We build pick-and-place cells for yarn packers and small assembly shops.
For these cells we need a six-axis collaborative robot arm, with a pneumatic gripper for balls of yarn.

1. Volume: 2,000 a year.
2. Payload 5 kg at the tool face, gripper included, with 922 mm reach. Both apply together, over two shifts a day.
3. Every joint turns at 180°/s, and through at least 280° at any gripper setting.
4. Repeatability ±0.05 mm at full reach.
5. Arm and gripper together weigh 25 kg at most, so two people can lift them onto the table.
6. It works beside people. It stops on contact, holds its pose when power fails, and can be freed without motor power. The tool end has a hand-guiding button and a status light.
7. Protection IP54, among lint. No electric cable hangs outside the arm; the gripper's air hoses may.
8. Our table takes M8 bolts at four places on a 132 mm circle, with two 8 mm pins between them. On some tables only three places can be used.
9. The tool face follows ISO 9409-1-50-4-M6. Beside it is an eight-pole M12 socket with 24 V at 1.5 A.
10. Our control box gives 48 V, 300 W on average, through one six-pole M23 plug. It has a 15 A motor feed, a separately switched 1 A feed, and CAN.
11. The gripper lifts balls about 100 mm across and up to 0.2 kg out of full boxes, where only their tops can be reached. Air is 6 bar in 4 mm hose. Gripper height can be set by hand over at least 80 mm.
12. A joint's electronics can be changed with the arm on its table.

The maker should have the usual robot builder's shop and suppliers: machining, sheet metal, welding, foundries, plastics and rubber moulding, gear cutting, heat treatment, grinding, coating, electronics and cable assembly.

# The design

**What 5 kg at 922 mm asks of each joint**

The shoulder has the worst case. The payload alone gives 5 × 9.81 × 0.922 = 45 Nm. With the arm's own links I estimate 114 Nm at J2, 49 Nm at J3 and 10 Nm at J4. J4's lever is longer than its 102 mm offset, because the tool face can stand another 100 mm square to it: √(102² + 100²) = 143 mm.

Reach is divided into 425 mm of upper arm, 395 mm of forearm and 102 mm of wrist, which sum to 922 mm.

**Two drive sizes, and a third for J2**

A repeatability of 0.05 mm at 922 mm rules out ordinary planetary gears, since one arcminute of backlash is already 0.27 mm there. I take strain wave gears at 100:1, size 25 for J1 to J3 and size 14 for J4 to J6. Motors at 3,000 rpm then give 30 rpm, which is the 180°/s asked for.

| | J1 to J3 | J4 to J6 |
|---|---|---|
| Gear, rated | 87 Nm | 10 Nm |
| Gear, highest mean | 140 Nm | 14 Nm |
| Motor through gear, continuous | 125 Nm | 13 Nm |
| Controller's limit | 150 Nm | 28 Nm |
| Brake through gear | 160 Nm | 25 Nm |

J2's 114 Nm is above the gear's rating but below its highest mean and the motor's output. The next gear size is roughly 140 mm across instead of 110. Scaled by the cube, each 1.3 kg gear becomes 2.7 kg, and three of them take the arm past 25 kg. Fitting one at J2 alone comes close to 25 kg, and adds a third drive and another housing die. Size 25 at J2 means a shorter gear life in hard use, so J2 must get the next size, rated at about 87 × 2.7 / 1.3 = 180 Nm.

**Wires through the middle**

Slip rings would wear and add length, and no joint needs endless turning. Each drive is therefore hollow, and the wires twist in its cable tube. The clear bore is 15.8 mm in the large joints and 7.8 mm in the small ones. Half the widest range is 175°, which I estimate at up to 1,630° a metre in the large bores, where the wires bear 1,770. In the small bores it is 2,070 against 2,540. The large bores have under a tenth to spare on an estimate, so their wires need a twisting test; if they fail, the limits must come in toward the 280° asked for. That needs fine-stranded wires without a jacket. Ties or strain reliefs at both ends take the twist before it reaches the plugs.

The motor and brake feeds stay separate along the arm, so brakes can be released with motor power off. The 15 A feed is 720 W and one large motor alone gives 630 W, so the controller has to share power between joints.

**Centring a motor that has no coupling**

The wave generator is screwed straight to the rotor shaft, which keeps the joint short. The motor must then run true to the gear. The carrier's nose fits the gear adapter with a nominal 0.005 mm a side, and the bearing seats are finished to match. Carrier, adapter and end shield are turned from 6061-T6. The shaft is 42CrMo4, hardened where the outer seal runs, and ground there and at the bearings. Position comes from the 19-bit motor encoder; one count of the 17-bit output encoder is 0.044 mm at full reach, too coarse by itself.

**Housings that are also the structure**

Each housing is a T: the drive sits in the barrel, and the next link joins the port. The same large housing serves three joints, 6,000 a year (4,000 without J2), which pays for a die in A380 with three slides. Two small housings and one forearm housing follow the same scheme. The barrel is 116 mm across around a 110 mm gear, so the wall is 2.6 mm there and only 1.0 mm around the gap seal, or 0.65 mm at the alignment tick. Eight M4 screws on a 100 mm circle take the torque: 150 / (8 × 0.05) = 375 N each, against about 600 N of friction under a class 8.8 screw.

The base and the bent forearm root are sand cast in A356. At 2,000 of each I take patterns and cores instead of dies; the root's bent room is wider inside than at its mouths, so slides could not form it.

With three bolts, the worst tilting edge lies 102, 47 and 15 mm from them. The farthest bolt then takes 150 × 0.102 / (0.102² + 0.047² + 0.015²) = 1.2 kN, which is light for M8, with a proof load of 21 kN in class 8.8.

**Joining the arm tubes**

The upper arm is a 90 mm tube with a 4 mm wall, bored to 3.5 mm at its ends. At 150 Nm the stress is about 12 MPa through the row of screw holes, and about 36 MPa at the holes' edges, against a fatigue strength near 97 MPa, so stiffness governs. A bonded tube would be simpler but could not be parted from its housings. I bolt a flange to each port first, slide the tube over it, and fit sixteen radial M4 screws at each end. Soft collars cover both sets of screws.

The forearm tube is bonded and pinned on spigots 22 mm long. J3's limit of 150 Nm bends the forearm, which gives about 150,000 / (π × 36.5² × 22) = 1.6 MPa in the bond. Epoxy on aluminium bears some 20 MPa, and about a quarter of that in fatigue.

**Keeping lint out and boards within reach**

Each joint's board lies directly under its lid. The harness plugs pass through the board's central hole, so a board lifts off once it is unplugged and its four screws and strain relief are out. Lids and rims are moulded ABS over a die-cut foam gasket. A lip seal closes the turning gap.

**Holding a ball by its top**

Fingers need the sides of the ball, which are hidden in a full box. Suction leaks through yarn. Needles work from above. Two guided cylinders, slanted 30°, drive two needles each in opposite directions through an aluminium block. The needles go in on the pull stroke: (10² − 5²) × π/4 × 0.6 = 35 N a cylinder.

Withdrawn, the tips lie 0.3 mm inside the block. Driven in, they reach 4.7 mm below it. A 100 mm ball falls away by 2.1 to 2.8 mm at that radius, so the tips sit only 1.9 to 2.6 mm deep when the ball just touches. The arm has to press lightly into the yarn.

For height, a slide under the flange would lengthen the tool. I put an 18 mm post 76 mm off the axis, where it rises beside the wrist. J6's range costs that length after all, but post and sleeve can stay as they are. It slides 90 mm in a sleeve. One dog-point screw in a keyway locks it, keeps it from turning and stops it from dropping out.

**Building it**

1. Build the gear on its bearing and the motor in its carrier, then join them, turning the shaft by hand. Check run-out before the brake and encoders go on.
2. Bolt each drive's output to its link, slide the housing over, and screw it from the lid's end.
3. Build from base to tool, adding each joint's board and tested harness. Both collars go onto the upper arm's tube before the elbow; the upper one waits further down until the screws at its end are in.
4. Fit the strain reliefs, close the lids, then mount the gripper.

**Check against the brief**

1. Volume: the processes suit it; 2,000 arms need 6,000 large and 6,000 small drives, with J2's 2,000 in the new size. The machining and assembly hours for them have still to be worked out.
2. Payload and reach: not yet shown for lifting. Turned outward, the tool face stands at 820 + 143 = 963 mm, which adds about 2 Nm at J2, still within what the motor gives. The larger gear turns harder, though, and 125 − 116 = 9 Nm is little to spare, so J2's motor has to be tested with it, and made longer if it falls short. Two shifts at full load and reach is missed as a gear-life target, since J2 carries 114 Nm against 87 rated. J4 sits at its 10 Nm rating, so a full load whose centre lies beyond the tool face exceeds it. J4's load must be recalculated from weighed parts, and a load chart must cap what is carried further out.
3. Speed: met, 180°/s, except that J2 must still show it with the larger gear. J2 has only 150 − 116 = 34 Nm left for lifting acceleration at full load. Range: 350°, and 320° at the elbow. Missed at J6 with the post raised, where limits set to clear the wrist leave 210°; with the post let down it has 350°. A spacer of at least 90 mm between tool face and gripper plate must keep the raised post as low as it now is let down; the tool grows by as much.
4. Repeatability: to be tested.
5. Mass: to be weighed with the changes. The model comes to 22.4 kg, and J2's gear adds 2.7 − 1.3 = 1.4 kg, which leaves 1.2 kg for its output flange, its housing and the gripper's new parts.
6. Holding and release: met, with 160 Nm of brake against 116, and 25 against 10. Button and light: met. Contact is sensed from motor current, without torque sensors, so the stopping force is to be tested. Closed without a ball, the needles are exposed and need a risk assessment. A sprung plate under the block must cover the tips until a ball pushes it back, with the block shortened by its thickness so that the needles go as deep as before, and its effect on the hold has to be tested. The assessment must then settle how hands stay clear while the needles go in.
7. IP54: to be tested. The lid gaskets are squeezed on lands only about 1 mm wide, so this test must precede the housing dies, while the lands can still be widened. Cables inside: met.
8. Table: met, also with three bolts.
9. Tool face and socket: met, though eight screw pockets scallop the edge of the face's pilot; three quarters of it remain to centre a tool.
10. Control box: plug met, and the 1 A feed, of which the brakes draw (3 × 7 + 3 × 4) / 48 = 0.69 A. The 15 A feed suffices only once the controller's power sharing is worked out; the 300 W average is to be tested.
11. Height setting: met, 90 mm. Air: met, with cylinders for 6 bar and fittings for 4 mm hose. Hold on the yarn: to be tested. Withdrawn, the needle bars reach 60 mm to each side, so a box wall close to the ball may stand only about 20 mm above its top. The buyer has still to tell us the walls' height; taller ones need a narrower needle head.
12. Electronics: met for the drive boards, from under each lid; the encoder's read head lies deeper, behind the output encoder ring. It stays open until a key is shown to reach that ring's two set screws inside the housing.

**What comes next**

The model that follows doesn't have these changes yet. All three hold up its release.

1. Guard the needles and try them on yarn.
2. Lay out J2's larger drive, test its motor at full load and weigh the arm.
3. Lower the gripper's mount and turn J6 through its range at every height.

design.py (build123d, millimetres) builds the pieces and their assembly, and ends with product, the parts list, where each made piece names the folder of its shop programs. Its other words: bodies: what moves as one, the first standing still; joins: how the copies of a body hold; joints: a tree, each at 0 in the pose drawn; holds_by: the pair that keeps a setting, or hand, or load; stops: copies that meet at the end of a range; couples: gears, screws, belts and cables; order: each copy with the way it comes from, and how far; show: about six seconds of the product at work; stands: false if it is held, hung or bolted down; mounted: what a wall, door or bench holds; part_of: the larger machine; yearly: how many are made in a year; spec: the ratings, loads, sizes and flows of such a product; drives: what moves each axis; tools: tool points with their payload; unit: two parts of one bought reducer or screw; harnesses: wires and cables with their ends, holds and runs, cut to length; tolerances: datums, sizes and fits that matter, by piece. Part 1 of 3:

FILE: design.py
"""Six-axis collaborative arm, 5 kg payload, 922 mm reach, with a pneumatic needle gripper."""

from collections import namedtuple
from functools import cache
from math import asin, cos, hypot, pi, radians, sin, tan

from build123d import *


# ---------------------------------------------------------------- axes and pose
SHOULDER_HEIGHT, UPPER_ARM, FOREARM, FLANGE_REACH = 152, 425, 395, 100
UPPER_LEAN, FOREARM_LEAN, WRIST_LEAN = 10, 133.5, 91  # from upright, toward -y
BASE_TURN = 26  # the cable entry, from +x
RATIO = 100

SEAM = 0.5  # the turning gap at each joint
LEAD, EDGE_BREAK = 0.5, 0.3  # lead-in chamfers, and cut edges that a hand meets
UNDER_FLUSH = 0.12  # countersunk heads
FIT, SLIP = 0.02, 0.04  # a side: off pilots and bonded shafts in a drive, and off the pilots between drives and links
TIGHT, PRESS = 0.005, 0.02  # a side: on k6 journals, in H7 seats and at the pilots that centre a motor on its gear, and in the seat of a cable tube
CLOSE = 0.01  # a side: in bearing seats and the output encoder's bore
PITCH = {2: 0.4, 2.5: 0.45, 3: 0.5, 4: 0.7, 5: 0.8, 6: 1, 8: 1.25, 12: 1, 20: 1.5}
CLEAR = {2: 2.4, 2.5: 2.9, 3: 3.4, 4: 4.5, 6: 6.6, 8: 9}
HEAD = {2: 3.8, 2.5: 4.5, 3: 5.5, 4: 7, 6: 10, 8: 13}  # ISO 4762
KEY = {2: 1.5, 2.5: 2, 3: 2.5, 4: 3, 6: 5, 8: 6}
BUTTON = {2: (3.5, 1.3, 1.3), 2.5: (4.7, 1.4, 1.5), 3: (5.7, 1.65, 2), 4: (7.6, 2.2, 2.5), 6: (10.5, 3.3, 4)}  # ISO 7380: head, height, key
DOWEL_D, DOWEL_L, LONG_DOWEL, DOWEL_SEAT, DOWEL_SLIP = 3, 6, 10, 2.97, 3.02
CORD, GROOVE_W, GROOVE_H = 1, 1.3, 0.75  # an O-ring's cord, and its groove in cords: squeezed 25%, filled 81%

# ---------------------------------------------------------------- joints: (large, small)
# A joint's z runs from its output face to its lid; its x points to the port.
JOINT = dict(
    name=("Large", "Small"),
    radius=(58, 39),
    port=(65, 47),  # the axis to the port's face
    port_z=(73, 55),
    end=(133.5, 96.5),
    blend=(14, 10),  # half the width of the blend on the flanks
    rim_r=(48, 30.5),
    rim_h=(3, 2.8),
    rim_circle=(53.3, 34.3),
    # inside of the housing
    room_r=(55.5, 36.6),
    rib_blend=(2, 1.6),
    port_floor=(30, 24),
    web=((49, 54), (33, 37)),
    pilot_r=(46, 29),
    mount_circle=(50, 32),
    mount_angles=((15, 75, 105, 165, 195, 255, 285, 345), (22.5, 112.5, 157.5, 202.5, 292.5, 337.5)),
    dowel_angles=((45, 225), (62, 242)),
    dowel_depth=(3.5, 4),
    # output flange
    flange_r=(55, 36),
    flange_t=(6, 4),
    spigot_r=(47.5, 29.5),
    spigot_h=(2.5, 2),
    bolt=(4, 3),
    bolts=(12, 8),
    bolt_circle=(51, 32),
    bolt_start=(15, 0),
    bolt_grip=(7, 6),
    clock_angle=(0, 22.5),
    keeper=(3, 2),
    keeper_length=(12, 10),
    keeper_start=(90, 112.5),
    tube_r=(10, 6),
    # hat-type strain wave units with their output bearings, sizes 25 and 14
    gear_r=(55, 35),
    brim_r=(46, 28),
    brim_z=(10, 7),
    race_r=(44, 26),
    race_z=(28, 19),
    roller=(3.5, 2.5),
    cup_r=(30.6, 17.3),
    spline_r=(42.5, 25),
    spline_circle=(37.5, 22),
    gear_z=(41, 27),
    spline_ring=((66, 1), (38, 0.6)),  # the O-ring in each face: bore, cord
    gear_screw=((25, 9.5), (16, 6.5)),  # length, depth of its thread
    cam_circle=(16.5, 10),
    cam_screw=((8, 4.5), (6, 3.7)),  # length, grip
    # gear adapter
    adapter=((37, 46), (24, 30.5)),
    nose_r=(31.5, 17.75),  # its bore passes the wave generator, and centres the motor
    scallop=((17, 5.2), (10.5, 3.2)),  # width, corner
    carrier_screws=((50.5, (135, 315)), (32, (72.5, 252.5))),  # radius, angles; they hold the motor on until the mounting screws do
    # motor
    shaft_bore=(10.75, 6.5),
    collar_r=(21, 12.5),
    seal=((26, 4), (15.5, 3)),  # outer radius, width
    inner_seal=((13, 4), (8, 3)),  # the same, in the shaft's bore
    front_bearing=((35, 47, 7), (20, 27, 4)),
    rear_bearing=((30, 42, 7), (17, 26, 5)),
    tube_bearing=((20, 27, 4), (12, 18, 4)),
    seat_band=(0.016, 0.014),  # the rotor bearings' seats may be so much smaller than drawn, and no larger
    preload=(150, 50),  # newtons; the wave generator thrusts with 120 and 40 at peak torque
    wall_z=(54, 35.5),
    rotor_bore=(17, 9.5),
    magnet_r=(26, 15),
    magnet_t=(3, 2),
    poles=(16, 14),
    slots=(18, 12),
    stator_r=(42.5, 26),
    stack=((60, 76), (40, 48)),
    winding=(5, 4),
    shield=((82, 91), (52.5, 60)),
    shield_r=(43, 26.3),
    fixing=(3, 2.5),  # screws of shield, brake and board
    # brake, encoders and board
    brake_r=(42, 26),
    brake_z=(104, 72),
    brake_circle=(37, 22),
    hub_r=(14.5, 8.25),
    flats=(13.7, 7.7),  # from the axis
    ring_bore=(12.5, 7.5),
    ring_r=(24.5, 16.5),
    ring_hub=(5, 3.1),
    standoff=(15, 14),
    board_r=(52, 34),
    notch_r=(45, 28),
    relief=((13, 12, 6), (9, 8, 5)),  # the board's hole passes the bus plugs: diameter, across flats, length of its strain relief
    leads=((66, 34, 37), (52, 30, 28)),  # free lengths: motor, brake, read head
    wall_tails=((27, 31), (22,)),  # free lengths of the bus: from each plug to the tie
    bore_tails=((31, 39), (50, 50)),  # from each plug to the strain relief
    bore_loop=(((0, 7, 10),), ((-7, 1, 5), (-8, -7, 6), (-1, -8, 7.5))),  # the way there, over the board
    bus=(171, 126),  # from a tie through the next bore to its strain relief
    bore_plugs=(((0, 40.5, 180), (12, 30, 0)), ((1.3, 26, 270), (-6.6, 26.5, 0))),  # power and signal sockets that face the bore: x, y, turn
    plug_r=((22, 21.5, 34), (13, 17, 18)),  # the other sockets: facing the wall, motor, brake and encoder
    torque=((87, 150), (10, 28)),  # the gear's rating, and the controller's limit
)
Joint = namedtuple("Joint", JOINT)
LARGE, SMALL = (Joint(*sizes) for sizes in zip(*JOINT.values()))
WRIST = SMALL._replace(port=49, port_z=50)  # the small housing that ends the forearm
NOSE_GAP, BRIM_H, BRIM_PILOT, RACE_PILOT, CAM_PILOT, DISC_H = 0.4, 1, 2, 1.5, 2, 8
WAVE_H, SHIM_T, END_FLOAT, STOP_W = 0.8, 0.2, 0.1, 0.8  # the shim is picked to leave the rotor this float before its stop
TUBE_WALL, TUBE_FLAT, SLEEVE_WALL = 1.5, 0.5, 0.5  # of the cable tubes
GATE_ROOM = 0.6  # flats on lids and cable bushes leave this much for the gate's stub
GAP_SEAL_T, GAP_SEAL_W, GAP_SEAL_Z = 2, 3, 0.7
RING_T, RING_PLATE, RING_PLAY, RING_SOCKET, RING_LIP, RING_SINK = 3, 1, 0.6, 2, 0.5, 0.3
AIR_GAP, SET_SCREW, SET_ANGLES, READER_SEAT, READER_POST = 0.6, (2, 4), (0, 90), 1, 2.2
RELIEF_LIP, RELIEF_BARB, TRUNK_GRIP, FOREARM_GRIP, WRIST_GRIP = 1, 0.4, 5, 3.5, 2.8
MOUNT_W, MOUNT_H, MOUNT_T, MOUNT_SPAN = 6, 5.5, 1.5, 12  # cable tie saddles
LID_SEAT, LID_FLANGE, LID_WALL, RIM_SCREW = 2.2, 1.2, 1.5, 2.5
GASKET_T, GASKET_NOTCH = 1.5, 3.2  # the foam is squeezed by a third
BOSS_R, PORT_WALL, DRAFT, DIE_STOCK, CAST_STOCK = 2.6, 4.2, 1.1, 0.5, 1.5
SLOT_W, READER_T, BOARD_T, BRAKE_PLUG_X, READER_PLUG_X = 7, 4.5, 1.6, -6, 4
SIGNAL_PLUG, WRIST_PLUG = (33.5, 10, 90), (-13, 36, 270)  # on the large board: x, y, turn
PEG_D, PEGS = 1.7, {6: (3.67, 2.5), 2: (2.54, 1.25)}  # of Molex Nano-Fit sockets 105314 and 105313 by their poles, from the middle
MARK_D, MARK_L, MARK_OUT = 1.5, 2.5, 0.4  # ticks beside the seams; each pair meets in the pose MASTERING

# ---------------------------------------------------------------- base
FOOT_R, FOOT_H, CONE_H = 74.5, 17, 64
BASE_H = SHOULDER_HEIGHT - LARGE.port_z
FOOT_CIRCLE, POCKET_Z, POCKET_R, POCKET_FLARE = 66, 20, 7.5, 56
TABLE_Z = 10  # the table's face: the foot bolts reach so far into it
BASE_ROOM, BASE_DECK, BASE_CLOCK = 52, 67, 15
COVER_R, COVER_T, COVER_DEPTH, COVER_CIRCLE = 59.8, 1.5, 3.5, 56
INLET_Z, INLET_FACE, INLET_SPOT, EARTH_Z, EARTH_SPOT = 33, 62, 36, 12, 9  # the spot face takes a 24 mm socket spanner

# ---------------------------------------------------------------- links
ARM_R, ARM_WALL, ARM_FLANGE = 45, 4, 5  # wall and flange
ARM_L = UPPER_ARM - 2 * LARGE.port
ARM_TIE = 55  # the bus is tied so far inside the elbow end
ARM_SOCKET, ARM_BORE, TUBE_SCREWS, TUBE_SCREW_Z, TUBE_SINK = 41.5, 35.5, 16, 15, 9.2  # under the collars
COLLAR_H, COLLAR_BAND, COLLAR_LIP, COLLAR_WALL = 25, 10, 1.5, 2.5
BEAD, BEAD_H, COLLAR_GRIP = 0.6, 1.5, 0.9  # the soft collar's bead lies shut in behind the flange, and its lip is stretched 2% on the tube
ROOT_L, ROOT_DROP, ROOT_FULL = 71, 60, (80, 98)
ROOT_FLANGE, ROOT_CLOCK = 11, 15
FOREARM_R, FOREARM_BORE, SOCKET_R, SOCKET_L, SPIGOT_BORE = 40, 36, 36.5, 22, 32.5
FOREARM_L = FOREARM - ROOT_L - WRIST.port
BOND, TUBE_SEAM, PIN_SIDE = 0.05, 0.3, 270

# ---------------------------------------------------------------- tool end, down from J6's output face
TOOL_L = FLANGE_REACH - SMALL.port_z
LIGHT_Z, LIGHT_H, LIGHT_START = 14, 2.8, 32
LIGHT_SEAM, WINDOW_D = 0.2, 2.8  # silicone fills the seam, so the flange seats on the neck's end alone
NECK_L, NECK_PILOT, NECK_WEB, NECK_BORE, TOOL_ROOM, TOOL_FLOOR, TOOL_CLOCK = 19.2, 35, (3, 8.4), 18, 28.5, 33, 90
TOOL_BOARD_R, TOOL_BOARD_CIRCLE, TOOL_STANDOFF, TOOL_RELIEF = 27, 22, 5, (11.2, 8, 5)
TOOL_BUS_PLUG, TOOL_BUTTON_PLUG, TOOL_SOCKET_PLUG = (-6.5, -13, 0), (12, 10, 90), (-11, 4, 90)
ISO_PILOT, ISO_RECESS, ISO_CIRCLE, ISO_STEP, ISO_DEPTH = 63, 31.5, 50, 6.5, 6  # ISO 9409-1-50-4-M6
BUTTON_Z, BUTTON_SPOT, BUTTON_FACE, TOOL_SCREW_Z = 26.5, 16, 36.8, 35.5

# ---------------------------------------------------------------- gripper, from the flange face
POST_AT, POST_D, POST_H, SLEEVE_D, SLEEVE_H = (-33, -68), 18, 141, 20, 44
FOOT_T, FOOT_SPAN, FOOT_RADII, FOOT_GRIP = 6, 20, (16, 6), 5
POST_TRAVEL, POST_SEAT, SLEEVE_PILOT = 90, 10.5, 22  # let down so far, the post passes 10 under the wrist
KEYWAY, DOG_SCREW, DOG = (2.6, 1.8), (4, 10), (2.5, 2)  # width, depth; thread, length; the dog point of ISO 4028
PLATE_T, PLATE_R, PLATE_NECK = 5, 27, 30
BOSS_H, BOSS_STUB = 5, 12  # centres the plate in the flange's recess
BLOCK_W, BLOCK_H = 26, 51
BLOCK_SCREW_Z, BLOCK_SINK = -10.5, 9.2
SLANT, SEAT_AT, STROKE = 30, (10, -29), 10
SLIDE_H, SLIDE_L, SLIDE_EDGE, SLIDE_GRIP = 22, 23, 2, 20.5
SENSOR_SLOT, GLAND = (4, 3), (9, 0.5)  # along the top of each cylinder: depth, width; round its rod: diameter, height
YOKE_T, YOKE_EAR, YOKE_SPAN = 5, 4.5, (2, 12)  # the span runs from the piston rod toward the needles
BAR_T, BAR_END, LUG_AT, LUG_R, LUG_BLEND = 8, 19, 22, 4.5, 1.5
KEEPER_T, KEEPER_SINK, STEP_PLAY, BAR_SINK = 3, 2, 0.2, 1.12 * 3 + UNDER_FLUSH
NEEDLE_D, NEEDLE_L, NEEDLE_DROP, NEEDLE_Y = 1.5, 65, 15.5, (9, -3)
NEEDLE_HEAD, GUIDE_D, GUIDE_SPOT, GUIDE_SINK = (3, 1), 3, 5, 7.5  # each guide starts on a spot face, so far behind the cylinder's seat
SLIDE_SCREWS, BAR_SCREWS, AIR_PORTS = [(-6, 8), (-6, -8)], [(7, 8), (7, -8)], [(-1, 5), (-1, 18.5)]
FITTING_L, FITTING_HEX, HOSE_D, RELEASE_D, RELEASE_H = 13, 10, 4, 9, 3
TEE_L, TEE_D = 16, 10.5
TEE_AT = [((0, -116, 3), 0, -50), ((0, -129, -20), -10, 70)]  # where each tee hangs in its hoses: middle, tilt of the run, turn of the branch
GUARD_D, GUARD_AT, GUARD_OUT, GUARD_L, GUARD_R, GUARD_LEAN = 2, (-4, -34), 6, 20, 3, 8
GUARD_SEAT = 6


# ================================================================ features
# places: z points out of the metal; kind: drill, flat, ream or tap; depth: of the full diameter or the thread
Holes = namedtuple("Holes", "name places d depth kind through", defaults=("drill", False))
UP = (Align.CENTER, Align.CENTER, Align.MIN)
DOWN = (Align.CENTER, Align.CENTER, Align.MAX)
OVER = Rot(180, 0, 0)


def spaced(count, start=0):
    return [start + 360 * k / count for k in range(count)]


def around(r, angles, z, down=False):
    """Places on a bolt circle, facing up or down."""
    return [Rot(0, 0, a) * Pos(r, 0, z) * (OVER if down else Pos()) for a in angles]


def radial(r, angles, z):
    """Places round a barrel, facing outward."""
    return [Rot(0, 0, a) * Pos(r, 0, z) * Rot(0, 90, 0) for a in angles]


def sunk(places, depth):
    return [place * Pos(0, 0, -depth) for place in places]


def pilot_hole(holes):
    """Diameter and depth of the hole that a tap or reamer needs."""
    if holes.kind == "ream":
        return round(holes.d - 0.2, 1) if holes.d <= 13 else holes.d - 0.25, holes.depth + (0 if holes.through else 0.6)
    pitch = PITCH[holes.d]
    return holes.d - pitch, holes.depth + (0 if holes.through else 1.6 * pitch)


def cut(*patterns):
    """Cuts patterns of holes in the part being built."""
    for holes in patterns:
        with Locations(*sunk(holes.places, holes.depth)):
            Cylinder(holes.d / 2, holes.depth, align=UP, mode=Mode.SUBTRACT)
        if holes.kind in ("tap", "ream") and not holes.through:
            d, depth = pilot_hole(holes)
            with Locations(*holes.places):
                Cylinder(d / 2, depth, align=DOWN, mode=Mode.SUBTRACT)


def profile(outside, inside=()):
    """Half section of a round piece from (r, z) corners, both lists rising in z; a third number rounds that corner."""
    corners = [*outside, *(inside[::-1] or [(0, outside[-1][1]), (0, outside[0][1])])]
    face = Face(Wire.make_polygon([(c[0], 0, c[1]) for c in corners]))
    for r, z, radius in (c for c in corners if len(c) > 2):
        face = face.fillet_2d(radius, [face.vertices().sort_by_distance((r, 0, z))[0]])
    return face


def band(r0, r1, z0, z1):
    """Half section of a plain ring."""
    return profile([(r1, z0), (r1, z1)], [(r0, z0), (r0, z1)])


def flatted(d, across, corner=1):
    """A circle with two flats."""
    with BuildSketch(mode=Mode.PRIVATE) as shape:
        Circle(d / 2)
        Rectangle(across, d + 1, mode=Mode.INTERSECT)
        if corner:
            fillet([v for edge in shape.edges().filter_by(GeomType.LINE) for v in edge.vertices()], corner)
    return shape.sketch


def bezier(points, t):
    a, b, c, d = points
    return a * (1 - t) ** 3 + b * 3 * t * (1 - t) ** 2 + c * 3 * t * t * (1 - t) + d * t**3


def port_frame(j):
    """A housing's port face, which is the output face of the next drive."""
    return Plane((j.port, 0, j.port_z), x_dir=(0, 0, 1), z_dir=(1, 0, 0)).location


def port_holes(j, frame):
    """Threads and dowel hole of a face that takes a drive's output."""
    return [
        Holes("output threads", [frame * p for p in around(j.bolt_circle, spaced(j.bolts, j.bolt_start), 0)], j.bolt, j.bolt_grip + 1.5 * PITCH[j.bolt], "tap"),
        Holes("dowel hole", [frame * p for p in around(j.bolt_circle, [j.clock_angle], 0)], DOWEL_SEAT, DOWEL_L / 2, "ream"),
    ]


def tick(r, angle, frame=Pos()):
    """A mastering tick at the edge of a face."""
    return Holes("mastering tick", [frame * p for p in around(r + MARK_OUT, [angle], 0)], MARK_D, MARK_L, "flat")


def port_seat(j):
    """The pilot in such a face, for the output's spigot."""
    return [(j.spigot_r, -j.spigot_h - 1), (j.spigot_r, -LEAD), (j.spigot_r + LEAD, 0)]


# ================================================================ housings
@cache
def tee_skin(j, stock=0):
    """Outside of a housing: a barrel, and a port of the same diameter that flows out of it."""
    r, count, rows = j.radius, 96, []
    for k in range(count):
        c, s = -sin(2 * pi * k / count), cos(2 * pi * k / count)
        wrap = asin(sin(radians(75)) * s) * 88 / 75
        on_barrel = Vector(r * cos(wrap), r * sin(wrap), j.port_z + (r + 3 - c + 1.3 * j.blend * s * s) * c)
        on_port = Vector(hypot((r + 4) * c, 2.2 * j.blend * s), r * s, j.port_z + r * c)
        chord = on_port - on_barrel
        leave, arrive = ((chord - n * chord.dot(n)).normalized() * 0.38 * chord.length for n in (Vector(cos(wrap), sin(wrap), 0), Vector(0, s, c)))
        rows.append((on_barrel, on_barrel + leave, on_port - arrive, on_port))

    def loop(points):
        return Wire([Edge.make_spline(points, periodic=True, parameters=list(range(count + 1)))])

    loops = [loop([bezier(row, k / 5) for row in rows]) for k in range(6)]
    mouth = loop([Vector(j.port + stock, row[3].Y, row[3].Z) for row in rows])
    barrel = Solid.make_cylinder(r, j.end - SEAM + 2 * stock, Plane((0, 0, SEAM - stock), x_dir=(-1, 0, 0))).faces()
    wall = barrel.filter_by(GeomType.CYLINDER)[0].make_holes([loops[0]])
    port = [*Shell.make_loft(loops).faces(), *Shell.make_loft([loops[-1], mouth], True).faces(), Face(mouth)]
    return Solid(Shell([wall, *port, *barrel.filter_by(GeomType.PLANE)]))


def lobed(r, circle, lobe, angles, blend):
    """A round room with ribs along its wall, which end in screw bosses."""
    with BuildSketch(mode=Mode.PRIVATE) as room:
        Circle(r)
        with Locations(*around(circle + 5, angles, 0)):
            SlotCenterToCenter(10, 2 * lobe, mode=Mode.SUBTRACT)
        fillet([v for edge in room.edges().filter_by(GeomType.LINE) for v in edge.vertices() if hypot(v.X, v.Y) > r - 0.01], blend)
    return room.sketch


@cache
def tee_rooms(j):
    """What the three cores leave hollow: from the output end, from the lid end and from the port."""
    nose, neck, web = j.flange_r + NOSE_GAP - 0.3, j.pilot_r - 0.3, j.web[0] - DIE_STOCK
    mouth = Plane(port_frame(j)).offset(DIE_STOCK + SOCKET_L * (j is WRIST))
    window = (j.web[1] + 4, j.port_z + 0.62 * j.radius)
    ribs = lobed(j.room_r, j.rim_circle, BOSS_R, spaced(4, 45), j.rib_blend)
    bosses = lobed(j.radius - PORT_WALL, j.bolt_circle, j.bolt - 0.1, [*spaced(j.bolts, j.bolt_start), j.clock_angle], 1)
    with BuildPart() as front:
        revolve(profile([(nose, SEAM - DIE_STOCK), (nose - web * tan(radians(DRAFT)), web, 1), (neck, web), (neck - 0.4, j.web[1])]), Axis.Z)
    with BuildPart() as rear:
        extrude(Pos(0, 0, j.end + DIE_STOCK) * ribs, j.web[1] - j.end - DIE_STOCK, taper=DRAFT)
    with BuildPart() as port:
        extrude(mouth * (Face(Wire.make_circle(SPIGOT_BORE + 1)) if j is WRIST else bosses), j.port_floor - mouth.origin.X, taper=DRAFT)
        Cylinder(j.radius, j.end, align=UP, mode=Mode.SUBTRACT)  # the barrel runs on under the port
        with BuildSketch(Plane.YZ.offset(j.port)):  # cable window
            with Locations((0, sum(window) / 2)):
                RectangleRounded(0.7 * j.radius, window[1] - window[0], 0.3 * j.radius)
        extrude(amount=j.port_floor - j.port, taper=3 * DRAFT)
        add(rear.part, mode=Mode.SUBTRACT)
    return front.part, rear.part, port.part


def lid_seat_r(j):
    return j.radius - 1.2


def housing_holes(j):
    return dict(
        mount=Holes("drive screws", around(j.mount_circle, j.mount_angles, j.web[0], True), CLEAR[j.bolt], j.web[1] - j.web[0], through=True),
        dowel=Holes("drive dowels", around(j.mount_circle, j.dowel_angles, j.web[0], True), DOWEL_D + 0.1, j.dowel_depth),
        rim=Holes("rim threads", around(j.rim_circle, spaced(4, 45), j.end - LID_SEAT), RIM_SCREW, 5.5, "tap"),
        mark=tick(j.radius, 0 if j is SMALL else 180, Pos(0, 0, SEAM) * OVER),
        port_mark=tick(j.radius, 0 if j is WRIST else 270, port_frame(j)),
    )


def gap_seal_seat(j):
    """Radius and floor of the seat for the lip seal that runs on the output flange."""
    return j.flange_r + GAP_SEAL_T, GAP_SEAL_Z + GAP_SEAL_W


def spigot_profile():
    """The spigot that is bonded into either end of the forearm tube."""
    r = SOCKET_R - BOND
    return [(r, 0), (r, SOCKET_L - 1), (r - 1, SOCKET_L)]


def spigot_pin(frame):
    return Holes("clocking pin", [frame * p for p in radial(SOCKET_R, [PIN_SIDE], SOCKET_L / 2)], DOWEL_D, 4.5, "ream", True)


@cache
def make_housing(j):
    nose, holes, port_axis = j.flange_r + NOSE_GAP, housing_holes(j), Axis((0, 0, j.port_z), (1, 0, 0))
    seat, floor = gap_seal_seat(j)
    bores = [(seat + 0.3, SEAM), (seat, SEAM + 0.3), (seat, floor), (nose, floor), (nose, j.web[0]), (j.pilot_r, j.web[0]), (j.pilot_r, j.web[1])]
    skin, rooms = tee_skin(j), tee_rooms(j)
    with BuildPart() as housing:
        add(skin)
        if j is WRIST:
            revolve(port_frame(j) * profile(spigot_profile()), port_axis)
        for room in rooms:
            add(room, mode=Mode.SUBTRACT)
        revolve(profile(bores), Axis.Z, mode=Mode.SUBTRACT)
        revolve(band(0, lid_seat_r(j), j.end - LID_SEAT, j.end), Axis.Z, mode=Mode.SUBTRACT)
        if j is WRIST:
            cut(spigot_pin(port_frame(j)))
        else:
            revolve(port_frame(j) * profile(port_seat(j)), port_axis, mode=Mode.SUBTRACT)
            cut(*port_holes(j, port_frame(j)))
        cut(*holes.values())
    return housing.part


def lid_profile(j):
    edge, r = lid_seat_r(j) - 0.25, j.rim_r - 0.2
    return [(edge, -LID_FLANGE), (edge, 0), (r, 0), (r - 0.1, j.rim_h, 0.6), (0, j.rim_h)], [(r - LID_WALL, -LID_FLANGE), (r - LID_WALL - 0.1, j.rim_h - LID_WALL, 0.5), (0, j.rim_h - LID_WALL)]


def lid_flat(j):
    return lid_seat_r(j) - GATE_ROOM


@cache
def make_lid(j):
    outside, inside = lid_profile(j)
    with BuildPart() as lid:
        revolve(profile(outside, inside), Axis.Z)
        with BuildSketch():  # a foot at each screw stops the gasket's squeeze
            with PolarLocations(j.rim_circle + 2.8, 4):
                Rectangle(4, GASKET_NOTCH - 0.2)
            Circle(outside[0][0], mode=Mode.INTERSECT)
        extrude(amount=-LID_SEAT)
        Box(2 * lid_flat(j), 2 * lid_flat(j), 4 * j.rim_h, mode=Mode.INTERSECT)  # a flat at each foot, outside the seal; one takes the gate
        cut(Holes("screw holes", around(j.rim_circle, spaced(4), 0), CLEAR[RIM_SCREW], LID_SEAT))
    return lid.part


def gasket_radii(j):
    return j.rim_r - 1, lid_seat_r(j) - 0.1


@cache
def make_lid_gasket(j):
    """Closed-cell foam under the lid's flange; it passes inside the screws."""
    with BuildPart() as gasket:
        with BuildSketch():
            Circle(gasket_radii(j)[1])
            Circle(gasket_radii(j)[0], mode=Mode.SUBTRACT)
            with PolarLocations(j.rim_circle + 2, 4, 45):
                SlotCenterToCenter(4, GASKET_NOTCH, mode=Mode.SUBTRACT)
        extrude(amount=GASKET_T)
    return gasket.part


def rim_profile(j):
    return [(j.radius, 0), (j.radius - 0.1, 1.1), (j.radius - 3, j.rim_h)], [(j.rim_r, 0), (j.rim_r + 0.1, j.rim_h)]


def rim_holes(j):
    places = around(j.rim_circle, spaced(4, 45), j.rim_h)
    return Holes("screw holes", places, CLEAR[RIM_SCREW], j.rim_h), Holes("screw pockets", places, 5.1, 1.5, "flat")


@cache
def make_rim(j):
    """The ring that clamps the lid and its gasket."""
    with BuildPart() as rim:
        revolve(profile(*rim_profile(j)), Axis.Z)
        cut(*rim_holes(j))
    return rim.part


# ================================================================ made pieces of a drive
def o_rings(j):
    """One closes each bolted face of the gear's grease room, inside its screws: bore, cord, and where the grooves begin."""
    bore, cord = j.spline_ring
    return {
        "brim O-ring": (2 * j.brim_r, CORD, (j.flange_t, j.brim_z + RACE_PILOT)),
        "spline O-ring": (bore, cord, (j.race_z + 1, j.gear_z - GROOVE_H * cord)),
        "carrier O-ring": (2 * j.nose_r, CORD, (j.adapter[1] - GROOVE_H * CORD,)),
    }


def grooves(j, ring):
    """Radii and levels of the grooves for that O-ring."""
    bore, cord, starts = o_rings(j)[ring]
    return [(bore / 2, bore / 2 + GROOVE_W * cord, z, z + GROOVE_H * cord) for z in starts]


def output_flange_profile(j):
    r, t, spigot, brim, hub = j.flange_r, j.flange_t, j.spigot_r - SLIP, j.brim_r - FIT, j.tube_r + 3
    back, top = t + BRIM_PILOT, t + BRIM_PILOT + 3
    outside = [(spigot - LEAD, -j.spigot_h), (spigot, LEAD - j.spigot_h), (spigot, 0), (r, 0), (r, t - 1), (r - LEAD, t), (brim, t), (brim, back - 0.3), (brim - 0.3, back), (hub, back), (hub, top)]
    bore, recess, seat = j.tube_r - 1, j.tube_r - 0.6, j.tube_r - PRESS
    inside = [(bore, -j.spigot_h), (bore, -BRIM_H), (recess, -BRIM_H), (recess, 0), (seat, 0), (seat, top - LEAD), (seat + LEAD, top)]
    return outside, inside


def output_flange_holes(j):
    keepers = around(j.bolt_circle, spaced(2, j.keeper_start), 0, True)
    return [
        Holes("output screws", around(j.bolt_circle, spaced(j.bolts, j.bolt_start), 0, True), CLEAR[j.bolt], j.flange_t, through=True),
        Holes("dowel hole", around(j.bolt_circle, [j.clock_angle], 0, True), DOWEL_D + 0.1, j.flange_t, through=True),
        Holes("keeper screws", keepers, CLEAR[j.keeper], j.flange_t, through=True),
        Holes("keeper heads", keepers, HEAD[j.keeper] + 0.5, j.keeper + 0.3, "flat"),
    ]


@cache
def make_output_flange(j):
    with BuildPart() as flange:
        revolve(profile(*output_flange_profile(j)), Axis.Z)
        cut(*output_flange_holes(j))
    return flange.part


def ring_levels(j):
    """Undersides of the motor's and the output's encoder ring, and the end of the cable tube."""
    motor = j.brake_z + RING_PLAY
    output = motor + RING_T + READER_T
    return motor, output, output + j.ring_hub


def cable_tube_profile(j, stock=0):
    """One ground diameter serves the press fit, the inner seal, the tube's bearing and the encoder ring; the seal's track is hardened."""
    r, bore, top = j.tube_r + TIGHT + stock, j.tube_r - TUBE_WALL, ring_levels(j)[2]
    return [(j.tube_r - 0.3, 0), (r, 0.8), (r, top - 0.8), (j.tube_r - 0.3, top)], [(bore, 0), (bore, top)]


@cache
def make_cable_tube(j):
    with BuildPart() as tube:
        revolve(profile(*cable_tube_profile(j)), Axis.Z)
        with Locations(*around(j.tube_r - TUBE_FLAT + 1, SET_ANGLES, ring_levels(j)[1])):  # two flats clock the encoder ring, and take its set screws
            Box(2, j.tube_r, j.ring_hub, align=UP, mode=Mode.SUBTRACT)
    return tube.part


def sleeve_radii(j):
    r = j.tube_r - TUBE_WALL - 0.1
    return r - SLEEVE_WALL, r


def bush_profile(j):
    brim, body, bore, h = j.tube_r - 0.7, j.tube_r - 1.1, sleeve_radii(j)[0], j.spigot_h + 1
    return [(brim, 0), (brim, BRIM_H - 0.1), (body, BRIM_H - 0.1), (body - 0.05, h)], [(bore, 0), (bore + 0.05, h, 0.8)]


def bush_flat(j):
    return output_flange_profile(j)[1][2][0] - GATE_ROOM


@cache
def make_cable_bush(j):
    """Keeps the wires off the output flange's edge; the cable tube shuts its brim in."""
    with BuildPart() as bush:
        revolve(profile(*bush_profile(j)), Axis.Z)
        split(bisect_by=Plane(Pos(bush_flat(j), 0) * Rot(0, 90 - DRAFT, 0)), keep=Keep.BOTTOM)
    return bush.part


@cache
def make_cable_sleeve(j):
    """Lines the cable tube, shut in between the bush and the drive board."""
    with BuildPart() as sleeve:
        revolve(band(*sleeve_radii(j), 0, j.brake_z + j.standoff - 0.7 - RELIEF_LIP * (j is SMALL)), Axis.Z)
    return sleeve.part


def lug_radii(j):
    """Root and tip of the lugs on adapter and carrier; the tips pass through the gap seal's lip."""
    return j.pilot_r + 0.1, j.flange_r - LEAD


def scallops(j):
    """Notches between the lugs, which pass the output screws and their driver."""
    with BuildSketch(Plane.XY.offset(j.adapter[0]), mode=Mode.PRIVATE) as notches:
        with PolarLocations(lug_radii(j)[0] + 10, j.bolts):
            RectangleRounded(20, *j.scallop)
    return notches.sketch


def adapter_profile(j):
    (z0, z1), lugs, gear, (bore, rebate, floor, _) = j.adapter, lug_radii(j)[1], j.spline_r + TIGHT, grooves(j, "carrier O-ring")[0]
    inside = [(gear + LEAD, z0), (gear, z0 + LEAD), (gear, j.gear_z), (bore, j.gear_z), (bore, floor), (rebate, floor), (rebate, z1)]
    return [(lugs - 0.3, z0), (lugs, z0 + 0.3), (lugs, z1)], inside


def adapter_holes(j):
    top, lugs = j.adapter[1], j.adapter[1] - j.adapter[0]
    return dict(
        gear=Holes("gear screws", around(j.spline_circle, spaced(j.bolts), top), CLEAR[j.bolt], top - j.gear_z, through=True),
        mount=Holes("mounting threads", around(j.mount_circle, j.mount_angles, top), j.bolt, lugs, "tap", True),
        carrier=Holes("carrier threads", around(*j.carrier_screws, top), j.keeper, lugs, "tap", True),
        dowel=Holes("dowel holes", around(j.mount_circle, j.dowel_angles, top), DOWEL_SEAT, lugs, "ream", True),
    )


@cache
def make_gear_adapter(j):
    """It is bolted to the gear before the motor is there, and takes the gear's torque to the housing."""
    notches = scallops(j)
    with BuildPart() as adapter:
        revolve(profile(*adapter_profile(j)), Axis.Z)
        extrude(notches, j.adapter[1] - j.adapter[0], mode=Mode.SUBTRACT)
        cut(*adapter_holes(j).values())
    return adapter.part


def carrier_profile(j):
    (_, seat, width), body, pilot, ledge = j.front_bearing, j.pilot_r - 0.5, j.pilot_r - SLIP, j.stator_r - 0.7
    front, seat, nose, lugs = j.wall_z - width, seat / 2 + CLOSE, j.nose_r - TIGHT, lug_radii(j)[1]
    outside = [
        (nose - 0.3, j.gear_z), (nose, j.gear_z + LEAD), (nose, j.adapter[1]), (lugs, j.adapter[1]), (lugs, j.web[0]),
        (pilot, j.web[0]), (pilot, j.web[1]), (body, j.web[1] + 2), (body, j.shield[1] - LEAD), (body - LEAD, j.shield[1]),
    ]
    inside = [
        (j.seal[0] + LEAD, j.gear_z), (j.seal[0], j.gear_z + LEAD), (j.seal[0], j.gear_z + j.seal[1]),
        (seat - 0.8, j.gear_z + j.seal[1]), (seat - 0.8, front), (seat, front), (seat, j.wall_z - LEAD), (seat + LEAD, j.wall_z),
        (ledge, j.wall_z), (ledge, j.stack[0]), (j.stator_r + FIT, j.stack[0]), (j.stator_r + FIT, j.shield[0]),
        (j.shield_r, j.shield[0]), (j.shield_r, j.shield[1] - LEAD), (j.shield_r + LEAD, j.shield[1]),
    ]
    return outside, inside


def shield_screw_places(j):
    return radial(j.pilot_r - 0.5, spaced(3, 30), j.shield[0] + 4)


def carrier_holes(j):
    face, lugs = j.adapter[1], j.web[0] - j.adapter[1]
    return dict(
        heads=Holes("pockets over the gear screws", around(j.spline_circle, spaced(j.bolts), face, True), HEAD[j.bolt] + 0.4, j.bolt + 0.3, "flat"),
        mount=Holes("mounting screws", around(j.mount_circle, j.mount_angles, face, True), CLEAR[j.bolt], lugs, through=True),
        dowel=Holes("dowel holes", around(j.mount_circle, j.dowel_angles, face, True), DOWEL_D + 0.1, lugs, through=True),
        adapter=Holes("carrier screws", around(*j.carrier_screws, j.web[0]), CLEAR[j.keeper], lugs, through=True),
        shield=Holes("shield screws", shield_screw_places(j), CLEAR[j.fixing], 3, through=True),
    )


@cache
def make_motor_carrier(j):
    notches, holes = scallops(j), carrier_holes(j)
    with BuildPart() as carrier:
        revolve(profile(*carrier_profile(j)), Axis.Z)
        extrude(notches, j.web[0] - j.adapter[0], mode=Mode.SUBTRACT)
        with Locations((-j.stator_r, 0, j.stack[1])):  # way out for the motor's leads
            Box(10, SLOT_W, j.shield[1] - j.stack[1], align=UP, mode=Mode.SUBTRACT)
        cut(*holes.values())
        for screws, r in ((holes["adapter"], 1.12 * j.keeper + UNDER_FLUSH), (holes["shield"], 1.12 * j.fixing)):
            with Locations(*screws.places):
                Cone(0, r, r, align=DOWN, mode=Mode.SUBTRACT)
    return carrier.part


def shield_profile(j):
    """The bearing's seat ends in the rotor's stop toward the lid."""
    (_, seat, width), t, r = j.rear_bearing, j.shield[1] - j.shield[0], j.shield_r - TIGHT
    seat, stop, floor = seat / 2 + CLOSE, width + SHIM_T + END_FLOAT, width + SHIM_T + WAVE_H
    inside = [(seat + LEAD, 0), (seat, LEAD), (seat, stop), (seat - STOP_W, stop), (seat - STOP_W, floor), (seat - 2.5, floor), (seat - 2.5, t)]
    return [(r - 0.1, 0), (r, 0.3), (r, t - 0.3), (r - 0.3, t)], inside


def shield_holes(j):
    t = j.shield[1] - j.shield[0]
    return [
        Holes("brake threads", around(j.brake_circle, spaced(3, 90), t), j.fixing, t, "tap", True),
        Holes("shield threads", radial(j.shield_r, spaced(3, 30), 4), j.fixing, 7, "tap"),
    ]


@cache
def make_end_shield(j):
    with BuildPart() as shield:
        revolve(profile(*shield_profile(j)), Axis.Z)
        cut(*shield_holes(j))
    return shield.part


def shaft_journals(j):
    """Radius and ends of the ground faces: the seal's hardened track, both bearing seats and the encoder ring's."""
    return [
        (j.collar_r, j.gear_z, j.gear_z + j.seal[1] - 0.3),
        (j.front_bearing[0] / 2 + TIGHT, j.wall_z - j.front_bearing[2], j.wall_z),
        (j.rear_bearing[0] / 2 + TIGHT, j.shield[0], j.shield[0] + j.rear_bearing[2]),
        (j.ring_bore - TIGHT, j.shield[1] + DISC_H + RING_PLAY + RING_SOCKET, j.brake_z + RING_T),
    ]


def shaft_socket(j):
    """Radius and ends of the ground bore that takes the inner seal and centres the cam."""
    return j.inner_seal[0], j.gear_z, j.gear_z + CAM_PILOT + j.inner_seal[1]


def shaft_profile(j, stock=0):
    (track, _, collar), (front, seat, _), (rear, _, tail), (ring, step, end) = ((r + stock, z0, z1) for r, z0, z1 in shaft_journals(j))
    (socket, nose, floor), rotor, hub, shoulder = shaft_socket(j), j.rotor_bore - FIT, j.hub_r - FIT, j.front_bearing[0] / 2 + 1.5
    outside = [
        (j.collar_r - 0.3, nose), (track, nose + 0.4), (track, collar - LEAD), (j.collar_r - 0.3, collar),
        (shoulder, collar), (shoulder, seat), (front, seat), (front, j.wall_z - LEAD), (rotor, j.wall_z), (rotor, j.shield[0]),
        (rear, j.shield[0]), (rear, tail), (hub, tail + 1), (hub, step), (ring, step), (ring, end - 0.3), (j.ring_bore - 0.2, end),
    ]
    return outside, [(socket + 0.3, nose), (socket - stock, nose + 0.3 + stock), (socket - stock, floor), (j.shaft_bore, floor), (j.shaft_bore, end)]


def shaft_holes(j):
    return [Holes("cam threads", around(j.cam_circle, spaced(4), j.gear_z, True), j.keeper, j.cam_screw[0] - j.cam_screw[1] + 1.6 * PITCH[j.keeper], "tap")]


@cache
def make_rotor_shaft(j):
    with BuildPart() as shaft:
        revolve(profile(*shaft_profile(j)), Axis.Z)
        with Locations(*around(j.flats + 2, spaced(2), j.shield[1])):  # two flats drive the brake disc and the encoder ring
            Box(4, 2 * j.hub_r, j.end, align=UP, mode=Mode.SUBTRACT)
        cut(*shaft_holes(j))
    return shaft.part


def board_notches(j):
    """Angle, inner radius and width of the notches for cables and for the housing's bosses."""
    return [(a, j.notch_r, 16 if a == 270 else 12) for a in (0, 180, 270)] + [(a, j.rim_circle - BOSS_R - 1, 8) for a in spaced(4, 45)]


def wrist_socket(j):
    """Place of a drive board's six-pole Nano-Fit socket."""
    return WRIST_PLUG if j is LARGE else (j.plug_r[0], 0, 0)


def peg_places(socket, poles):
    (x, y, turn), (along, aside) = socket, PEGS[poles]
    return [Pos(x, y) * Rot(0, 0, turn) * Pos(along, side * aside) for side in (1, -1)]


@cache
def make_drive_board(j):
    hole = flatted(*j.relief[:2])
    with BuildPart() as board:
        with BuildSketch():
            Circle(j.board_r)
            add(hole, mode=Mode.SUBTRACT)
            for angle, r, width in board_notches(j):
                with PolarLocations(r + 10, 1, angle):
                    RectangleRounded(20, width, 3, mode=Mode.SUBTRACT)
            with PolarLocations(j.brake_circle, 4, 45):
                Circle(j.fixing / 2 + 0.1, mode=Mode.SUBTRACT)
            with Locations(*peg_places(wrist_socket(j), 6), *peg_places(j.bore_plugs[0], 2) * (j is SMALL)):
                Circle(PEG_D / 2, mode=Mode.SUBTRACT)
        extrude(amount=BOARD_T)
    return board.part


# ================================================================ bought parts of a drive
def flexspline_holes(j):
    return [h._replace(depth=j.race_z) for h in output_flange_holes(j)[0:3:2]]


@cache
def make_flexspline(j):
    wall, teeth, pilot, top = j.cup_r + 0.5, j.cup_r + 1.2, j.spigot_r - TIGHT, j.brim_z + RACE_PILOT
    spigot = [(pilot, j.brim_z), (pilot, top - 0.3), (pilot - 0.3, top), (j.brim_r, top), (j.brim_r, j.brim_z)]  # centres it in the outer race
    outside = [(j.gear_r, j.flange_t), (j.gear_r, j.brim_z), *spigot, (wall, j.brim_z), (wall, j.race_z + 1), (teeth, j.race_z + 2), (teeth, j.gear_z - 0.5)]
    with BuildPart() as spline:
        revolve(profile(outside, [(j.brim_r, j.flange_t), (j.brim_r, j.brim_z - 0.5), (j.cup_r, j.brim_z - 0.5), (j.cup_r, j.gear_z - 0.5)]), Axis.Z)
        revolve(band(*grooves(j, "brim O-ring")[0]), Axis.Z, mode=Mode.SUBTRACT)
        cut(*flexspline_holes(j))
    return spline.part


def raceway(j, r):
    middle = (j.brim_z + j.race_z) / 2
    return [(r, middle - j.roller), (r + j.roller, middle), (r, middle + j.roller)]


def outer_race_threads(j):
    return Holes("keeper threads", around(j.bolt_circle, spaced(2, j.keeper_start), j.brim_z, True), j.keeper, 8, "tap", True)


@cache
def make_outer_race(j):
    r, recess, (bore, _, _, floor) = j.race_r + 0.05, j.brim_z + RACE_PILOT + 0.2, grooves(j, "brim O-ring")[1]
    inside = [(j.spigot_r, j.brim_z), (j.spigot_r, floor), (bore, floor), (bore, recess), (r, recess), *raceway(j, r), (r, j.race_z)]
    with BuildPart() as race:
        revolve(profile([(j.gear_r, j.brim_z), (j.gear_r, j.race_z - 1), (j.gear_r - 0.3, j.race_z)], inside), Axis.Z)
        cut(flexspline_holes(j)[0], outer_race_threads(j))
    return race.part


def inner_race_threads(j):
    """They are blind; the screws come from the motor's side, through adapter and circular spline, and never meet the grease."""
    return Holes("gear threads", around(j.spline_circle, spaced(j.bolts), j.race_z + 1), j.bolt, j.gear_screw[1], "tap")


@cache
def make_inner_race(j):
    """The output bearing's inner ring."""
    z0, z1, bore, seat = j.brim_z + 1, j.race_z + 1, j.cup_r + 1.4, j.spline_r + TIGHT
    lip = [(seat, z1), (seat, z1 + RACE_PILOT - 0.3), (seat + 0.3, z1 + RACE_PILOT)]  # centres the circular spline
    with BuildPart() as race:
        revolve(profile([(j.race_r, z0), *raceway(j, j.race_r), (j.race_r, z1 + RACE_PILOT)], [(bore, z0), (bore, z1), *lip]), Axis.Z)
        cut(inner_race_threads(j))
    return race.part


@cache
def make_circular_spline(j):
    with BuildPart() as spline:
        revolve(band(j.cup_r + 1.25, j.spline_r, j.race_z + 1, j.gear_z), Axis.Z)
        for groove in grooves(j, "spline O-ring"):
            revolve(band(*groove), Axis.Z, mode=Mode.SUBTRACT)
        cut(adapter_holes(j)["gear"]._replace(depth=j.gear_screw[0]))
    return spline.part


def cam_screw_places(j):
    return around(j.cam_circle, spaced(4), j.gear_z - j.cam_screw[1], True)


@cache
def make_wave_generator(j):
    """The cam in its thin ball bearing."""
    z0, ball, pilot, top = j.race_z + 2, j.roller, j.inner_seal[0] - TIGHT, j.gear_z + CAM_PILOT - 0.2
    with BuildPart() as cam:
        revolve(profile([(j.cup_r - 0.05, z0), (j.cup_r - 0.05, j.gear_z), (pilot, j.gear_z), (pilot, top - 0.3), (pilot - 0.3, top)], [(j.shaft_bore, z0), (j.shaft_bore, top)]), Axis.Z)
        revolve(band(j.collar_r, j.cup_r, j.gear_z - 0.7, j.gear_z), Axis.Z, mode=Mode.SUBTRACT)
        revolve(band(j.cup_r - 1 - ball, j.cup_r - 1, z0, j.gear_z), Axis.Z, mode=Mode.SUBTRACT)
        with Locations(*around(j.cup_r - 1 - ball / 2, spaced(23), (z0 + j.gear_z) / 2)):
            Cylinder(ball / 2 + 0.2, ball)
        cut(Holes("cam screws", cam_screw_places(j), CLEAR[j.keeper], j.cam_screw[1]), Holes("heads", sunk(cam_screw_places(j), -10), HEAD[j.keeper] + 0.4, 10))
    return cam.part


@cache
def make_stator(j):
    (z0, z1), bore, yoke = j.stack, j.magnet_r + 0.5, j.stator_r - 3
    pitch = 2 * pi * bore / j.slots
    with BuildPart() as stator:
        with BuildSketch(Plane.XY.offset(z0)):
            Circle(j.stator_r)
            Circle(yoke, mode=Mode.SUBTRACT)
            with PolarLocations((bore + yoke + 1) / 2, j.slots):
                Rectangle(yoke + 1 - bore, 0.7 * pitch)
        extrude(amount=z1 - z0)
        with Locations(*around((bore + yoke) / 2 + 1.5, spaced(j.slots), (z0 + z1) / 2)):  # coils
            Box(yoke - bore, pitch, z1 - z0 + 2 * j.winding)
    return stator.part


@cache
def make_rotor(j):
    (z0, z1), yoke, nose = j.stack, j.magnet_r - j.magnet_t, j.front_bearing[0] / 2 + 1.2
    with BuildPart() as rotor:
        with BuildSketch(Plane.XY.offset(z0)):
            Circle(j.magnet_r)
            Circle(yoke, mode=Mode.SUBTRACT)
            with PolarLocations(j.magnet_r, j.poles):
                Rectangle(3 * j.magnet_t, 1.2, mode=Mode.SUBTRACT)
        extrude(amount=z1 - z0)
        revolve(profile([(nose, j.wall_z), (nose, z0), (yoke, z0), (yoke, z1)], [(j.rotor_bore, j.wall_z), (j.rotor_bore, z1)]), Axis.Z)
    return rotor.part


@cache
def make_bearing_ring(sizes, outer):
    bore, outside, width = sizes
    r0, r1, quarter = bore / 2, outside / 2, width / 4
    land0, land1, track = r0 + 0.35 * (r1 - r0), r1 - 0.45 * (r1 - r0), r1 - 0.2 * (r1 - r0)
    with BuildPart() as ring:
        revolve(band(land1, r1, 0, width) if outer else band(r0, land0, 0, width), Axis.Z)
        revolve(band(land0, track + FIT * outer, quarter - FIT * outer, 3 * quarter + FIT * outer), Axis.Z, mode=Mode.SUBTRACT if outer else Mode.ADD)  # the row of balls
        chamfer(ring.edges().filter_by(GeomType.CIRCLE).group_by(SortBy.RADIUS)[-1 if outer else 0], 0.3)
    return ring.part


@cache
def make_wave_spring(j):
    r = j.rear_bearing[1] / 2
    with BuildPart() as spring:
        revolve(band(r - 2.4, r - STOP_W - 0.1, 0, WAVE_H), Axis.Z)
    return spring.part


@cache
def make_shim(j):
    r = j.rear_bearing[1] / 2
    with BuildPart() as shim:
        revolve(band(r - 2.4, r - 0.15, 0, SHIM_T), Axis.Z)
    return shim.part


@cache
def make_o_ring(j, ring):
    bore, cord, _ = o_rings(j)[ring]
    with BuildPart() as seal:
        Torus((bore + cord) / 2, cord / 2)
    return seal.part

@cache
def make_lip_seal(track, r, width):
    """A radial seal between these radii; its lip faces -z."""
    lip, t = track - 0.1, min(1, (r - track) / 3)
    with BuildPart() as seal:
        revolve(profile([(r - t, 0), (r + 0.1, 0), (r + 0.1, width - LEAD), (r - 0.1, width)], [(r - t, width - 1), (lip + 1.2 * t, width - 1), (lip + t, 0.6), (lip, 0.6), (lip, 1.2), (lip + 0.7 * t, width)]), Axis.Z)
    return seal.part


@cache
def make_strain_relief(sizes, grip):
    """Its halves close on the threaded bus and snap into a board's hole, whose flats take the twist short of the plugs."""
    d, across, length = sizes
    top, neck, head, barbs = length - RELIEF_LIP, flatted(d - 0.1, across - 0.1), flatted(d + 2 * RELIEF_LIP, across + 2 * RELIEF_LIP), flatted(d + 2 * RELIEF_BARB, across - 0.1)
    with BuildPart() as bush:
        extrude(neck, BOARD_T)
        extrude(Pos(0, 0, BOARD_T) * head, top - BOARD_T)
        extrude(barbs, -RELIEF_LIP, taper=30)
        revolve(profile([(grip / 2 + LEAD, -RELIEF_LIP), (grip / 2, 0), (grip / 2, top - 1), (grip / 2 + LEAD, top)]), Axis.Z, mode=Mode.SUBTRACT)
        with Locations((0, 0, top - LEAD)):  # the parting, bridged by the hinge
            Box(2 * d, 2 * RELIEF_BARB, length, align=DOWN, mode=Mode.SUBTRACT)
    return bush.part


def reader_places(j, z):
    return around(j.ring_r + 3, (248, 292), z)


def brake_screw_places(j):
    return around(j.brake_circle, spaced(3, 90), j.shield[1] + 7)


def tie_mount_place(j):
    return Pos(j.brake_r - MOUNT_W / 2, 0, j.brake_z)


MOUNT_HOLES = Holes("screws", around(MOUNT_SPAN / 2, spaced(2, 90), MOUNT_T), CLEAR[2], MOUNT_T)


def brake_threads(j):
    return [
        Holes("standoff threads", around(j.brake_circle, spaced(4, 45), j.brake_z), j.fixing, 6, "tap", True),
        Holes("reader threads", reader_places(j, j.brake_z - READER_SEAT), 2, 4, "tap", True),
        Holes("tie mount threads", [tie_mount_place(j) * p for p in sunk(MOUNT_HOLES.places, MOUNT_T)], 2, 4.5, "tap", True),
    ]


@cache
def make_tie_mount(screwed=True):
    """A saddle with an ear at each side, or, for bonding, with a foot along the cable."""
    with BuildPart() as mount:
        with BuildSketch():
            SlotCenterToCenter(MOUNT_SPAN, MOUNT_W, rotation=90 * screwed)
        extrude(amount=MOUNT_T)
        Box(MOUNT_W, 5, MOUNT_H, align=UP)
        with Locations((0, 0, MOUNT_T)):
            Box(3, MOUNT_W, 2.8, align=UP, mode=Mode.SUBTRACT)
        if screwed:
            cut(MOUNT_HOLES)
    return mount.part


@cache
def make_brake(j):
    """Friction plate, spacers, armature and magnet of the spring-applied brake."""
    z0, pilot = j.shield[1], shield_profile(j)[1][-1][0] - FIT  # it is centred in the end shield's bore
    with BuildPart() as brake:
        revolve(band(j.hub_r + 3, j.brake_r, z0, j.brake_z), Axis.Z)
        revolve(profile([(pilot - 0.2, z0 - 0.9), (pilot, z0 - 0.7), (pilot, z0), (j.brake_r, z0), (j.brake_r, z0 + 1.5)], [(j.hub_r + 1, z0 - 0.9), (j.hub_r + 1, z0 + 1.5)]), Axis.Z)
        revolve(band(0, j.brake_r, z0 + 1.5, z0 + 3.7), Axis.Z, mode=Mode.SUBTRACT)
        revolve(band(j.brake_r - 1, j.brake_r, z0 + 5.2, z0 + 5.6), Axis.Z, mode=Mode.SUBTRACT)
        with Locations(*brake_screw_places(j)):
            Cylinder(j.fixing, 7, align=DOWN)
        cut(Holes("screws", brake_screw_places(j), CLEAR[j.fixing], 7), Holes("heads", sunk(brake_screw_places(j), -10), HEAD[j.fixing] + 0.4, 10), *brake_threads(j))
        cut(Holes("seats for the read head", reader_places(j, j.brake_z), 2 * (READER_POST + FIT), READER_SEAT))
    return brake.part


def hub_socket(j):
    """The hole that fits over the rotor shaft's flats."""
    return flatted(2 * j.hub_r, 2 * (j.flats + FIT), 0)


@cache
def make_brake_disc(j):
    z0, socket = j.shield[1], hub_socket(j)
    with BuildPart() as disc:
        revolve(profile([(j.brake_circle - 3.5, z0 + 1.6), (j.brake_circle - 3.5, z0 + 3.6), (j.hub_r + 2.5, z0 + 3.6), (j.hub_r + 2.5, z0 + DISC_H)]), Axis.Z)
        extrude(Pos(0, 0, z0) * socket, DISC_H, mode=Mode.SUBTRACT)
    return disc.part


def ring_threads(j):
    """A shoulder gives each ring its air gap and flats clock it; two set screws keep it home."""
    (motor, output, _), (d, length) = ring_levels(j), SET_SCREW
    return (
        Holes("set screws", radial(j.ring_r, SET_ANGLES, motor + (RING_T - RING_SINK) / 2), d, j.ring_r - j.ring_bore + 0.3, "tap", True),
        Holes("set screws", radial(j.tube_r + length, SET_ANGLES, output + (RING_PLATE + j.ring_hub) / 2), d, length + TUBE_FLAT, "tap", True),
    )


@cache
def make_motor_ring(j):
    """It seats on the shaft's step, over the flats. Its hub also holds the bearing that steadies the cable tube."""
    z0, step, seat, socket = ring_levels(j)[0], shaft_journals(j)[3][1], j.tube_bearing[1] / 2 + CLOSE, hub_socket(j)
    skirt, z1, top = step - RING_SOCKET, z0 + RING_T, z0 + RING_T + j.tube_bearing[2] - 0.2
    outside = [(j.hub_r + 1.5, skirt), (j.hub_r + 1.5, z0), (j.ring_r, z0), (j.ring_r, z1), (seat + 1.5, z1), (seat + 1.5, top)]
    inside = [(j.ring_bore + 0.15, skirt), (j.ring_bore + 0.15, step), (j.ring_bore, step + 0.3), (j.ring_bore, z1 - RING_SINK), (seat, z1 - RING_SINK), (seat, top - 0.3), (seat + 0.3, top)]
    with BuildPart() as ring:
        revolve(profile(outside, inside), Axis.Z)
        extrude(Pos(0, 0, skirt) * socket, RING_SOCKET, mode=Mode.SUBTRACT)
        cut(ring_threads(j)[0])
    return ring.part


@cache
def make_output_ring(j):
    """Its lip seats on the cable tube's end, and its nose pushes the tube's bearing to its place."""
    (_, z0, end), hub, bore, lip = ring_levels(j), j.tube_r + SET_SCREW[1], j.tube_r + CLOSE, j.tube_r - TUBE_WALL + 0.2
    nose = z0 - READER_T + j.tube_bearing[2]
    outside = [(j.tube_r + 1, nose), (j.tube_r + 1, z0), (j.ring_r, z0), (j.ring_r, z0 + RING_PLATE), (hub, z0 + RING_PLATE), (hub, end + RING_LIP)]
    with BuildPart() as ring:
        revolve(profile(outside, [(bore + 0.3, nose), (bore, nose + 0.3), (bore, end), (lip, end), (lip, end + RING_LIP)]), Axis.Z)
        with Locations(*around(j.tube_r - TUBE_FLAT + FIT + 1, SET_ANGLES, z0 + LEAD)):  # the bore's flats
            Box(2, j.tube_r, j.ring_hub - LEAD, align=UP)
        cut(ring_threads(j)[1])
    return ring.part


def reader_top(j):
    return ring_levels(j)[1] - (READER_T - BOARD_T) / 2


@cache
def make_encoder_reader(j):
    """An arc of board with a sensor on each side, between the two rings."""
    top = reader_top(j)
    post = top - j.brake_z + READER_SEAT
    with BuildPart() as reader:
        revolve(Rot(0, 0, 238) * band(j.ring_r - 5, j.ring_r + 5.5, top - BOARD_T, top), Axis.Z, 64)
        with Locations((0, 2.3 - j.ring_r, top - BOARD_T / 2)):
            Box(5, 4.5, READER_T - 2 * AIR_GAP)
        with Locations(*reader_places(j, top)):
            Cylinder(READER_POST, post, align=DOWN)
        cut(Holes("screws", reader_places(j, top), CLEAR[2], post))
    return reader.part


# ================================================================ base
def base_profile():
    j = LARGE
    outside = [(FOOT_R - LEAD, 0), (FOOT_R, LEAD), (FOOT_R, FOOT_H), (j.radius, CONE_H), (j.radius, BASE_H - 0.3), (j.radius - 0.3, BASE_H)]
    inside = [(COVER_R + 0.2, 0), (COVER_R + 0.2, COVER_DEPTH), (BASE_ROOM, COVER_DEPTH), (BASE_ROOM, BASE_DECK), (j.spigot_r, BASE_DECK), (j.spigot_r, BASE_H - LEAD), (j.spigot_r + LEAD, BASE_H)]
    return outside, inside


EARTH_R, EARTH_ANGLE = 55.4, 75
EARTH_AT = around(EARTH_R, [EARTH_ANGLE], EARTH_Z, True)[0]


def base_holes():
    inlet = radial(INLET_FACE, [0], INLET_Z)
    return dict(
        bolts=Holes("foot bolts", around(FOOT_CIRCLE, spaced(4, 45), 0, True), CLEAR[8], POCKET_Z, through=True),
        pins=Holes("locating pins", around(FOOT_CIRCLE, spaced(2, 90), 0, True), 8, 8, "ream"),
        cover=Holes("cover threads", around(COVER_CIRCLE, spaced(4, 22.5), COVER_DEPTH, True), 3, 7.5, "tap"),
        earth=Holes("earth thread", [EARTH_AT], 4, 8.5, "tap"),
        spot=Holes("inlet face", sunk(inlet, -13), INLET_SPOT, 13, "flat"),
        inlet=Holes("inlet thread", inlet, 20, 12, "tap", True),
        mark=tick(LARGE.radius, 90, Pos(0, 0, BASE_H)),
    )


def pocket_corners(inset=0):
    """A bolt pocket along +x: mouth, flank's foot, back, flank's foot, mouth; inset gives a cutter's path."""
    r, a = POCKET_R - inset, radians(POCKET_FLARE)
    x, y = FOOT_CIRCLE - r * sin(a), r * cos(a)
    return [(x + 27 * cos(a), y + 27 * sin(a)), (x, y), (FOOT_CIRCLE - r, 0), (x, -y), (x + 27 * cos(a), -y - 27 * sin(a))]


@cache
def make_base():
    corners, holes = pocket_corners(), base_holes()
    with BuildPart() as base:
        revolve(profile(*base_profile()), Axis.Z)
        with BuildSketch(*[Plane(p) for p in around(0, spaced(4, 45), POCKET_Z)]):
            with BuildLine():
                ThreePointArc(*corners[1:4])
                Polyline(corners[3], corners[4], corners[0], corners[1])
            make_face()
        extrude(amount=BASE_H, dir=(0, 0, 1), mode=Mode.SUBTRACT)
        with BuildSketch(Plane(EARTH_AT)):  # pocket for the earth lug
            SlotCenterPoint((-5, 0), (0, 0), EARTH_SPOT)
        extrude(amount=EARTH_Z, mode=Mode.SUBTRACT)
        cut(*holes.values(), *port_holes(LARGE, Pos(0, 0, BASE_H) * Rot(0, 0, BASE_CLOCK)))
    return base.part


@cache
def make_base_cover():
    with BuildPart() as cover:
        with BuildSketch():
            Circle(COVER_R)
            with PolarLocations(COVER_CIRCLE, 4, 22.5):
                Circle(CLEAR[3] / 2, mode=Mode.SUBTRACT)
        extrude(amount=COVER_T)
    return cover.part


# ================================================================ links
ARM_ENDS = [Pos(), Pos(0, 0, ARM_L) * OVER]
ARM_SCREWS = around(LARGE.bolt_circle, spaced(LARGE.bolts, LARGE.bolt_start), ARM_FLANGE)
